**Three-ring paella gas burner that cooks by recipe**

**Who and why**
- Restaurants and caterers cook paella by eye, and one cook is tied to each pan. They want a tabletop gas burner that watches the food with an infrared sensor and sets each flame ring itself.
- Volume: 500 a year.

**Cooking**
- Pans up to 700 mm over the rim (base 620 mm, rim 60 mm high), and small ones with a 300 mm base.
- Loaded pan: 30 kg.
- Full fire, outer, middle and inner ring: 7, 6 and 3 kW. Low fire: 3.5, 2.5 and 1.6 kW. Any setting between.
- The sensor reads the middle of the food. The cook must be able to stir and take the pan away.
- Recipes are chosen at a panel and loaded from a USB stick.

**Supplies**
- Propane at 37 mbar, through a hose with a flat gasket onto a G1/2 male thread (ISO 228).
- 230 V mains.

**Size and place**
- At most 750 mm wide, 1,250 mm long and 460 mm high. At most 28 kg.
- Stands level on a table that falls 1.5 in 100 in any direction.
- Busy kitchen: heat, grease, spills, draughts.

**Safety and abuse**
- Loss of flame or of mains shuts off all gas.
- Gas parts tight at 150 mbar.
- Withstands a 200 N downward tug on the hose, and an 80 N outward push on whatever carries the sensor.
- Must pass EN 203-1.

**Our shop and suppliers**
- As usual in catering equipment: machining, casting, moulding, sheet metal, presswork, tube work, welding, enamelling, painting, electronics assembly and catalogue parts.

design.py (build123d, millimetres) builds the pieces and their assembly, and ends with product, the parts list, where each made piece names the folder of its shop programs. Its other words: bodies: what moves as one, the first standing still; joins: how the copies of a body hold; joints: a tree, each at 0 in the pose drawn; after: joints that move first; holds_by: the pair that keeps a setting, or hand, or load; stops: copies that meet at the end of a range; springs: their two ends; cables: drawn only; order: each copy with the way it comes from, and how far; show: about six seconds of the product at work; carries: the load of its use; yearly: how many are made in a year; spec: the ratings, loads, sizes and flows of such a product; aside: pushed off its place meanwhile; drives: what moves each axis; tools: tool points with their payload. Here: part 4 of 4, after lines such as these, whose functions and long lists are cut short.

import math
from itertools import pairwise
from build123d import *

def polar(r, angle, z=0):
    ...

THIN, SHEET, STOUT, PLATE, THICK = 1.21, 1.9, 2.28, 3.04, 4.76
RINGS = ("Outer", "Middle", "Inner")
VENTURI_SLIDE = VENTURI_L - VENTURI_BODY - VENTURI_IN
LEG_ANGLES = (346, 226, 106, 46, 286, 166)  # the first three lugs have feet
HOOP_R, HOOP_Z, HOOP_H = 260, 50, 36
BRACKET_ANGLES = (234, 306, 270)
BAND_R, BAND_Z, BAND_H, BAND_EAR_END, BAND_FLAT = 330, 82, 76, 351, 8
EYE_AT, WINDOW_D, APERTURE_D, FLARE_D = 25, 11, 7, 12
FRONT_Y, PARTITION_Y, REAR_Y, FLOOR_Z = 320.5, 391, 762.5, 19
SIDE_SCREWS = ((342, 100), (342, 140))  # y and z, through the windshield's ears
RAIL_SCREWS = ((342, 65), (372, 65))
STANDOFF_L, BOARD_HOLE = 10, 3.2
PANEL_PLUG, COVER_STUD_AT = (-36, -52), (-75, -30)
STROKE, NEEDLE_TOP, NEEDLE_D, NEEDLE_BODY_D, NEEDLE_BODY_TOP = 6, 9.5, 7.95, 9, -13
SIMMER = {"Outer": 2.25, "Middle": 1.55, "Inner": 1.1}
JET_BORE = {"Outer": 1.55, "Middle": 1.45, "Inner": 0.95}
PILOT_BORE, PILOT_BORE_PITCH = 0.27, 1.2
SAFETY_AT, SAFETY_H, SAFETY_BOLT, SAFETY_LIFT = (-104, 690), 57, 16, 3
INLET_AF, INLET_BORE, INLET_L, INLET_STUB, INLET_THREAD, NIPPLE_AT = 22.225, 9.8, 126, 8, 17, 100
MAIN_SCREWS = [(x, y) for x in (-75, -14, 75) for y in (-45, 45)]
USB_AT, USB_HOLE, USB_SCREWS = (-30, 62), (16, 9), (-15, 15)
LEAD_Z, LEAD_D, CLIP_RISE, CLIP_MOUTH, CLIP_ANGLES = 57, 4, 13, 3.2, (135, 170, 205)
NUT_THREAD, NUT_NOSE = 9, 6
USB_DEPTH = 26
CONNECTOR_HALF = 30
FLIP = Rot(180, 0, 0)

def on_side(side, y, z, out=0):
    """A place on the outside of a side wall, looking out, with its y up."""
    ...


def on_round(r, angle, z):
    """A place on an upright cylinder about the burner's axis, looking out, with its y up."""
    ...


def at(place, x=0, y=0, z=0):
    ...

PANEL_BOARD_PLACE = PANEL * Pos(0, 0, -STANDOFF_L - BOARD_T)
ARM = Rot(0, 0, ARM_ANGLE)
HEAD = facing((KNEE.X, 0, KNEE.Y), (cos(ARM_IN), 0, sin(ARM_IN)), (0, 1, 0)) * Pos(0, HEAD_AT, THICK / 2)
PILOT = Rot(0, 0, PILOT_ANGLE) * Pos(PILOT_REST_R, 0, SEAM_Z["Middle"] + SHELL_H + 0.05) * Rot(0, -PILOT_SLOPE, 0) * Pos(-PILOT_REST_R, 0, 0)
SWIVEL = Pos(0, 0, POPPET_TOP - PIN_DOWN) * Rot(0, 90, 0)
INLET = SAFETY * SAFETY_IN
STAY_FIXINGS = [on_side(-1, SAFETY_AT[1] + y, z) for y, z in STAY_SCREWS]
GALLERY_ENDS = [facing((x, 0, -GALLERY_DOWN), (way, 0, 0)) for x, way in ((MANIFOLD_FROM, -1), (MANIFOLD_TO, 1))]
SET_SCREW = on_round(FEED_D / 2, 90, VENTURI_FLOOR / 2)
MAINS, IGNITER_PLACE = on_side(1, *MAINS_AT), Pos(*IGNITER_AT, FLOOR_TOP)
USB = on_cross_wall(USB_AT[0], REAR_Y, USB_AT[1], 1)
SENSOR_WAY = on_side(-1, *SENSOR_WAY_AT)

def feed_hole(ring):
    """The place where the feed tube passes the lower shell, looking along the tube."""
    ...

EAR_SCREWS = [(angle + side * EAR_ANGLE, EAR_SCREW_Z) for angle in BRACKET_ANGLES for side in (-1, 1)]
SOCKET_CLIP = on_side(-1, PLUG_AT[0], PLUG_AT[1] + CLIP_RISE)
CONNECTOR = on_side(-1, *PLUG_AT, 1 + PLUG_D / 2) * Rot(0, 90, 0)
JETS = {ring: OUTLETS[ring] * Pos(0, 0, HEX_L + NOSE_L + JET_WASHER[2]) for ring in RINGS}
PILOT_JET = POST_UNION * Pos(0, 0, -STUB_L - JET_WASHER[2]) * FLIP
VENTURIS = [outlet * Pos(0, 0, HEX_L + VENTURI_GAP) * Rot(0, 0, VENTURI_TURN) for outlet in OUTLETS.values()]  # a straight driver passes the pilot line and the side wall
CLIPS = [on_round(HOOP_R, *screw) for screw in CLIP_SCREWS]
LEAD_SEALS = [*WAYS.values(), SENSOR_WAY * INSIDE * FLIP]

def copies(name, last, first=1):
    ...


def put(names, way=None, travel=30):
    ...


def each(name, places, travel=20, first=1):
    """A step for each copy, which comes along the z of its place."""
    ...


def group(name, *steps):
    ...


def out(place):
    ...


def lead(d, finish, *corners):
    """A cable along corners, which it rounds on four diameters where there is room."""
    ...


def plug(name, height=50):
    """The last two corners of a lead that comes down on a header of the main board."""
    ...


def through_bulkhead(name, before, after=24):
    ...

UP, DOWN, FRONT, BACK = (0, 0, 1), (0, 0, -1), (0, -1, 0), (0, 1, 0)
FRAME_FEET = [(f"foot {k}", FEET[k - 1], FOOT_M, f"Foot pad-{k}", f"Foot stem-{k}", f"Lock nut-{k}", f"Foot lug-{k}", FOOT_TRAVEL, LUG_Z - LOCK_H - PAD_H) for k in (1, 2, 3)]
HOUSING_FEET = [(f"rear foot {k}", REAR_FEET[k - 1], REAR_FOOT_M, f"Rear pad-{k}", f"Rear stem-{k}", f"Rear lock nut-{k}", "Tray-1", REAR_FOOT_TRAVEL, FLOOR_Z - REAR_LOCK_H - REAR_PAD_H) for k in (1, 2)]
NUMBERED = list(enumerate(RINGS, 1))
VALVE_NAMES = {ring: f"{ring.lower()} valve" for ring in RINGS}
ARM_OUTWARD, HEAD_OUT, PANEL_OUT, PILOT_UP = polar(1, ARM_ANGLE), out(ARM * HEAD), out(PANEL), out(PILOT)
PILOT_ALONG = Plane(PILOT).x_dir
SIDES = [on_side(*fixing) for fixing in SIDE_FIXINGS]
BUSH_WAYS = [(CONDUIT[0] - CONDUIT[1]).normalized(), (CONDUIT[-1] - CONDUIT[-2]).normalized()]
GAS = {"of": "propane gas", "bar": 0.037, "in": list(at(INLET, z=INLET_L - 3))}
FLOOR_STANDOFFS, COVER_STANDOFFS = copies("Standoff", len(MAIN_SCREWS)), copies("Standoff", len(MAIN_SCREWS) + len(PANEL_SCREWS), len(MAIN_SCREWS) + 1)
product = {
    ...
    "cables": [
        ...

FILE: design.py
        lead(LEAD_D, "black rubber", at(CONNECTOR, z=8 - CONNECTOR_HALF), at(CONNECTOR, z=-CONNECTOR_HALF - 4), at(SENSOR_WAY, z=30), at(SENSOR_WAY, z=-30),
             *through_bulkhead("sensor", 30), *plug("sensor", 45)),
        lead(4, "black plastic", at(USB, z=-SHEET - USB_DEPTH), at(USB, z=-75), *plug("usb", USB_AT[1] - FLOOR_Z - STANDOFF_L)),
        lead(4, "grey plastic", at(PANEL_BOARD_PLACE, *PANEL_PLUG, -7), at(PANEL_BOARD_PLACE, *PANEL_PLUG, -34), (-30, 690, 90), (-20, 635, 150), (20, 600, 150), *plug("panel", 50)),
    ],
    "order": [
        *[group(f"{ring} ring",
                put(f"{ring} ring bottom-1"),
                put(f"{ring} feed tube-1", -out(feed_hole(ring))),
                put(f"{ring} ring top-1", UP)) for ring in RINGS],
        group("post", put("Pilot post-1"), put("Probe plate-1", PILOT_UP)),
        group("pilot", put("Pilot tube-1"), put("Pilot cap-1", -PILOT_ALONG), put("Pilot cap-2", PILOT_ALONG), put("@post", -PILOT_UP), put("Pilot hood-1", PILOT_UP)),
        group("jet", put("Pilot union-1"), put(["Jet washer-4", "Port washer-1"], PILOT_UP), put("Pilot jet-1", PILOT_UP)),
        group("line", put("Pilot line-1"), put("Compression nut-1", PILOT_UP), put("Olive-1", PILOT_UP)),
        group("burner",
              put("@Middle ring"), *[{"put": [f"Pan support-{k}"], "path": [list(polar(5, angle)), [0, 0, 120]]} for k, angle in enumerate(LEG_ANGLES, 1)],
              put("@Outer ring", UP, 160), put("@Inner ring", DOWN, 120), put("@pilot", UP, 70),
              put(copies("Probe nut", 3), -Plane(PILOT).y_dir, 20), put(copies("Thermocouple", 2) + ["Electrode-1"], -PILOT_UP, 50), put("@jet", -PILOT_UP, 25),
              {"put": ["@line"], "path": [list(PILOT_UP * -(NUT_THREAD + 0.1)), [0, 320, 0]]}, put("Compression nut-2", BACK), put("Olive-2", BACK)),
        *[group(f"lug {k}", put(f"Foot lug-{k}"), put(f"Weld nut-{k}", UP)) for k in (1, 2, 3)],
        *[group(name, put([pad, stem]), put(nut, UP, 50)) for name, _, _, pad, stem, nut, *_ in FRAME_FEET + HOUSING_FEET],
        group("arm bracket", put("Band bracket-1"), put("Bracket nut-1", UP)),

        group("windshield", put("Windshield-1"), *[put(name, -polar(1, angle)) for name, angle in zip(("@arm bracket", "Band bracket-2", "Middle bracket-1"), BRACKET_ANGLES)]),
        group("connector", put(["Cable socket-1", "Cable plug-1"]), put("Socket clip-1", -out(CONNECTOR), 40)),
        *[step for k, ring in NUMBERED for step in (
            group(f"needle {k}", put(f"Needle-{k}"), put(f"Stem seal-{k}", UP), put(f"Seat seal-{k}", DOWN)),
            group(VALVE_NAMES[ring],
                  put(f"Bonnet-{k}"), put([f"Actuator-{k}", f"Actuator rod-{k}"], UP), put(copies("Actuator screw", 2 * k, 2 * k - 1), UP),
                  put(f"@needle {k}", DOWN), put(f"Body seal-{k}", DOWN, 45)))],
        group("poppet", put("Poppet-1"), put("Valve disc-1", DOWN), put("Plunger-1", UP), put("Poppet pin-1", out(SWIVEL), 15)),
        group("magnet", put("Magnet unit-1"), put(["Valve spring-1", "Magnet washer-1"], DOWN), put("@poppet", DOWN, 45), put("Interrupter-1", UP)),
        group("safety valve", put("Safety body-1"), put("@magnet", UP, 45), put("Coupling-2", FRONT)),
        *[group(f"venturi {k}", put(f"Venturi-{k}"), put(f"Venturi seal-{k}", FRONT)) for k, _ in NUMBERED],
        group("gas train",
              put("Manifold-1"), put("Gallery plug-1", out(GALLERY_ENDS[1])), put("Coupling-1", out(GALLERY_ENDS[0])),
              *[put(f"@{name}", UP, 50) for name in VALVE_NAMES.values()], put(copies("Bonnet screw", 6), UP, 50),
              put(copies("Port washer", 5, 2), FRONT), put(copies("Injector holder", 3) + ["Pilot union-2"], FRONT),
              put(copies("Jet washer", 3), FRONT), put([f"{ring} injector-1" for ring in RINGS], FRONT),
              put("Link tube-1", out(GALLERY_ENDS[0])), put("@safety valve", BACK)),
        group("front wall", put("Front wall-1"), put(copies("Cover nut", 2), BACK)),
        group("inlet", put("Inlet pipe-1"), put("Strainer-1", out(INLET))),
        group("housing",
              put("Tray-1"), *each("Side nut", [side * FLIP for side in SIDES]), put(copies("Cover nut", 4, 3), FRONT), put(copies("Mains nut", 2), -out(MAINS)),
              put(copies("Inlet nut", 4) + ["Clip nut-1"], -out(SOCKET_CLIP)),
              put(copies("Igniter nut", 2) + FLOOR_STANDOFFS + copies("Earth stud", 3), DOWN), put(copies("Rear weld nut", 2), UP),
              put("@front wall", UP, 160), put("Partition-1", UP, 170), put("Bulkhead-1", UP, 190),
              put(copies("Grommet", 4), BACK, 10), *each("Lead seal", LEAD_SEALS, 10),
              put("@rear foot 1", DOWN), put("@rear foot 2", DOWN),
              put("@gas train", UP, 200), put(copies("Manifold screw", 4) + copies("Safety screw", 4), DOWN), put("@inlet", out(INLET), 50),
              put("Inlet bracket-1", out(INLET), 130), put(copies("Inlet screw", 4), out(STAY_FIXINGS[0])), put("Test nipple-1", UP),
              put("@connector", out(SOCKET_CLIP)), put("Clip screw-4", out(SOCKET_CLIP)),
              put(["Power supply-1", "Igniter-1", "Main board-1"] + copies("Earth lug", 3), UP, 200), put(copies("Supply screw", 2), DOWN), put(copies("Toothed washer", 3), UP),
              put(copies("Igniter screw", 2) + copies("Board screw", len(MAIN_SCREWS)) + copies("Earth nut", 3), UP),
              put("Mains inlet-1", out(MAINS), 40), put(copies("Mains screw", 2), out(MAINS)), put("USB socket-1", FRONT), put(copies("USB screw", 2), BACK)),
        group("panel board",
              put("Panel board-1"), put(copies("Display spacer", 4), -PANEL_OUT), put(copies("Display screw", 8, 5), PANEL_OUT),
              put("Display-1", -PANEL_OUT), put(copies("Display screw", 4), -PANEL_OUT)),
        group("overlay", put("Overlay-1"), put(["Display pane-1", "Light bar-1"], -PANEL_OUT)),
        group("cover",
              put("Cover-1"), put(COVER_STANDOFFS + ["Earth stud-4"], PANEL_OUT), put("Cover seal-1", DOWN),
              put("@overlay", PANEL_OUT), put(["Key mat-1", "Earth lug-4"], -PANEL_OUT),
              put("@panel board", -PANEL_OUT), put("Toothed washer-4", -PANEL_OUT), put(copies("Panel screw", 4) + ["Earth nut-4"], -PANEL_OUT)),
        group("sensor", put("Sensor board-1"), put("Infrared sensor-1", -HEAD_OUT)),
        group("head", put("Sensor cover-1"), put("@sensor", -HEAD_OUT), put(copies("Sensor screw", 2), -HEAD_OUT)),
        group("arm", put("Arm-1"), put("Conduit-1", ARM_OUTWARD, 60), *[put(bush, way, 10) for bush, way in zip(copies("Conduit bush", 2), BUSH_WAYS)],
              put("Window-1", HEAD_OUT), put("Head gasket-1", BUSH_WAYS[1]), put("@head", HEAD_OUT), put(copies("Head screw", 2), -HEAD_OUT)),
        put("Hoop-1"),
        *[put(f"@lug {k}" if k < 4 else f"Foot lug-{k}", -polar(1, angle)) for k, angle in enumerate(LEG_ANGLES, 1)],
        put(copies("Rail", 2), BACK),
        *[put(f"@foot {k}", DOWN, 40) for k in (1, 2, 3)],
        *each("Cable clip", CLIPS),
        *each("Clip screw", CLIPS),
        put("@windshield", UP, 60),
        *each("Bracket screw", [on_round(HOOP_R, *screw) for screw in EAR_SCREWS]),
        put("@burner", UP, 160),
        put(copies("Leg screw", 6), DOWN, 20),
        *[{"put": [f"{name}-{k}"], "path": [[0, 0, 10], list(polar(60, angle + 90)), [0, 0, 120]]} for name in ("Leg washer", "Leg nut") for k, angle in enumerate(LEG_ANGLES, 1)],
        # The venturis wait pushed home in their tubes while the housing goes on; then each is drawn back onto its holder, and locked as it lies.
        *[put(f"@venturi {k}", BACK) for k, _ in NUMBERED],
        {**put("@housing", BACK, 200), "aside": {name: [0, -VENTURI_SLIDE, 0] for name in copies("Venturi", 3) + copies("Venturi seal", 3)}},
        *each("Band screw", [on_side(side, *screw) for side in (1, -1) for screw in SIDE_SCREWS]),
        *each("Rail screw", [on_side(side, *screw) for side in (1, -1) for screw in RAIL_SCREWS]),
        put(copies("Set screw", 3), out(VENTURIS[0] * SET_SCREW)),
        put("Couple nut-1", UP),
        put("@cover", UP, 60),
        put("Deflector-1", UP),
        put(copies("Front screw", 2), FRONT, 12),
        put(copies("Rear screw", 2), BACK),
        {"put": ["@arm"], "path": [list(BUSH_WAYS[0] * -30), list(ARM_OUTWARD * 80)]},
        put("Star knob-1", DOWN, 15),
    ],
    "show": [
        {"move": {"safety valve": SAFETY_LIFT}, "seconds": 0.4},
        {"light": True, "seconds": 0.4},
        {"move": {"inner valve": STROKE, "middle valve": STROKE / 2}, "seconds": 1.3},
        {"move": {"middle valve": STROKE, "outer valve": STROKE}, "seconds": 1.3},
        {"move": {VALVE_NAMES[ring]: lift for ring, lift in SIMMER.items()}, "seconds": 1.2},
        {"move": {name: 0 for name in VALVE_NAMES.values()}, "seconds": 1},
        {"move": {"safety valve": 0}, "seconds": 0.4},
    ],
    "spec": {
        "grams": 26000,
        "size": [2 * BAND_R, 1097, 411],
        "volts": 230,
        "watts": 35,
        "mates": [["Inlet pipe-1", "G1/2"]],
        "hot": {f"{ring} ring top-1": 350 for ring in RINGS},
        # The test pressure of the gas train; a tug on the hose; and a push on the sensor head: under a harder one the burner slides on the table.
        "loads": [{"in": "Manifold-1", "bar": 0.15}, {"on": "Inlet pipe-1", "newtons": 200, "way": DOWN, "at": list(at(INLET, z=INLET_L - INLET_THREAD))},
                  {"on": "Arm-1", "newtons": 80, "way": list(ARM_OUTWARD), "at": list(at(ARM * HEAD, 0, EYE_AT, -THICK))}],
        "flows": [
            *[{**GAS, "out": list(at(JETS[ring])), "bore": JET_BORE[ring], "open": {"safety valve": SAFETY_LIFT, VALVE_NAMES[ring]: STROKE},
               "shut": {"safety valve": SAFETY_LIFT, VALVE_NAMES[ring]: 0}} for ring in RINGS],
            {**GAS, "out": list(at(PILOT_JET)), "bore": PILOT_BORE, "open": {"safety valve": SAFETY_LIFT}, "shut": {"safety valve": 0}},
        ],
    },
}
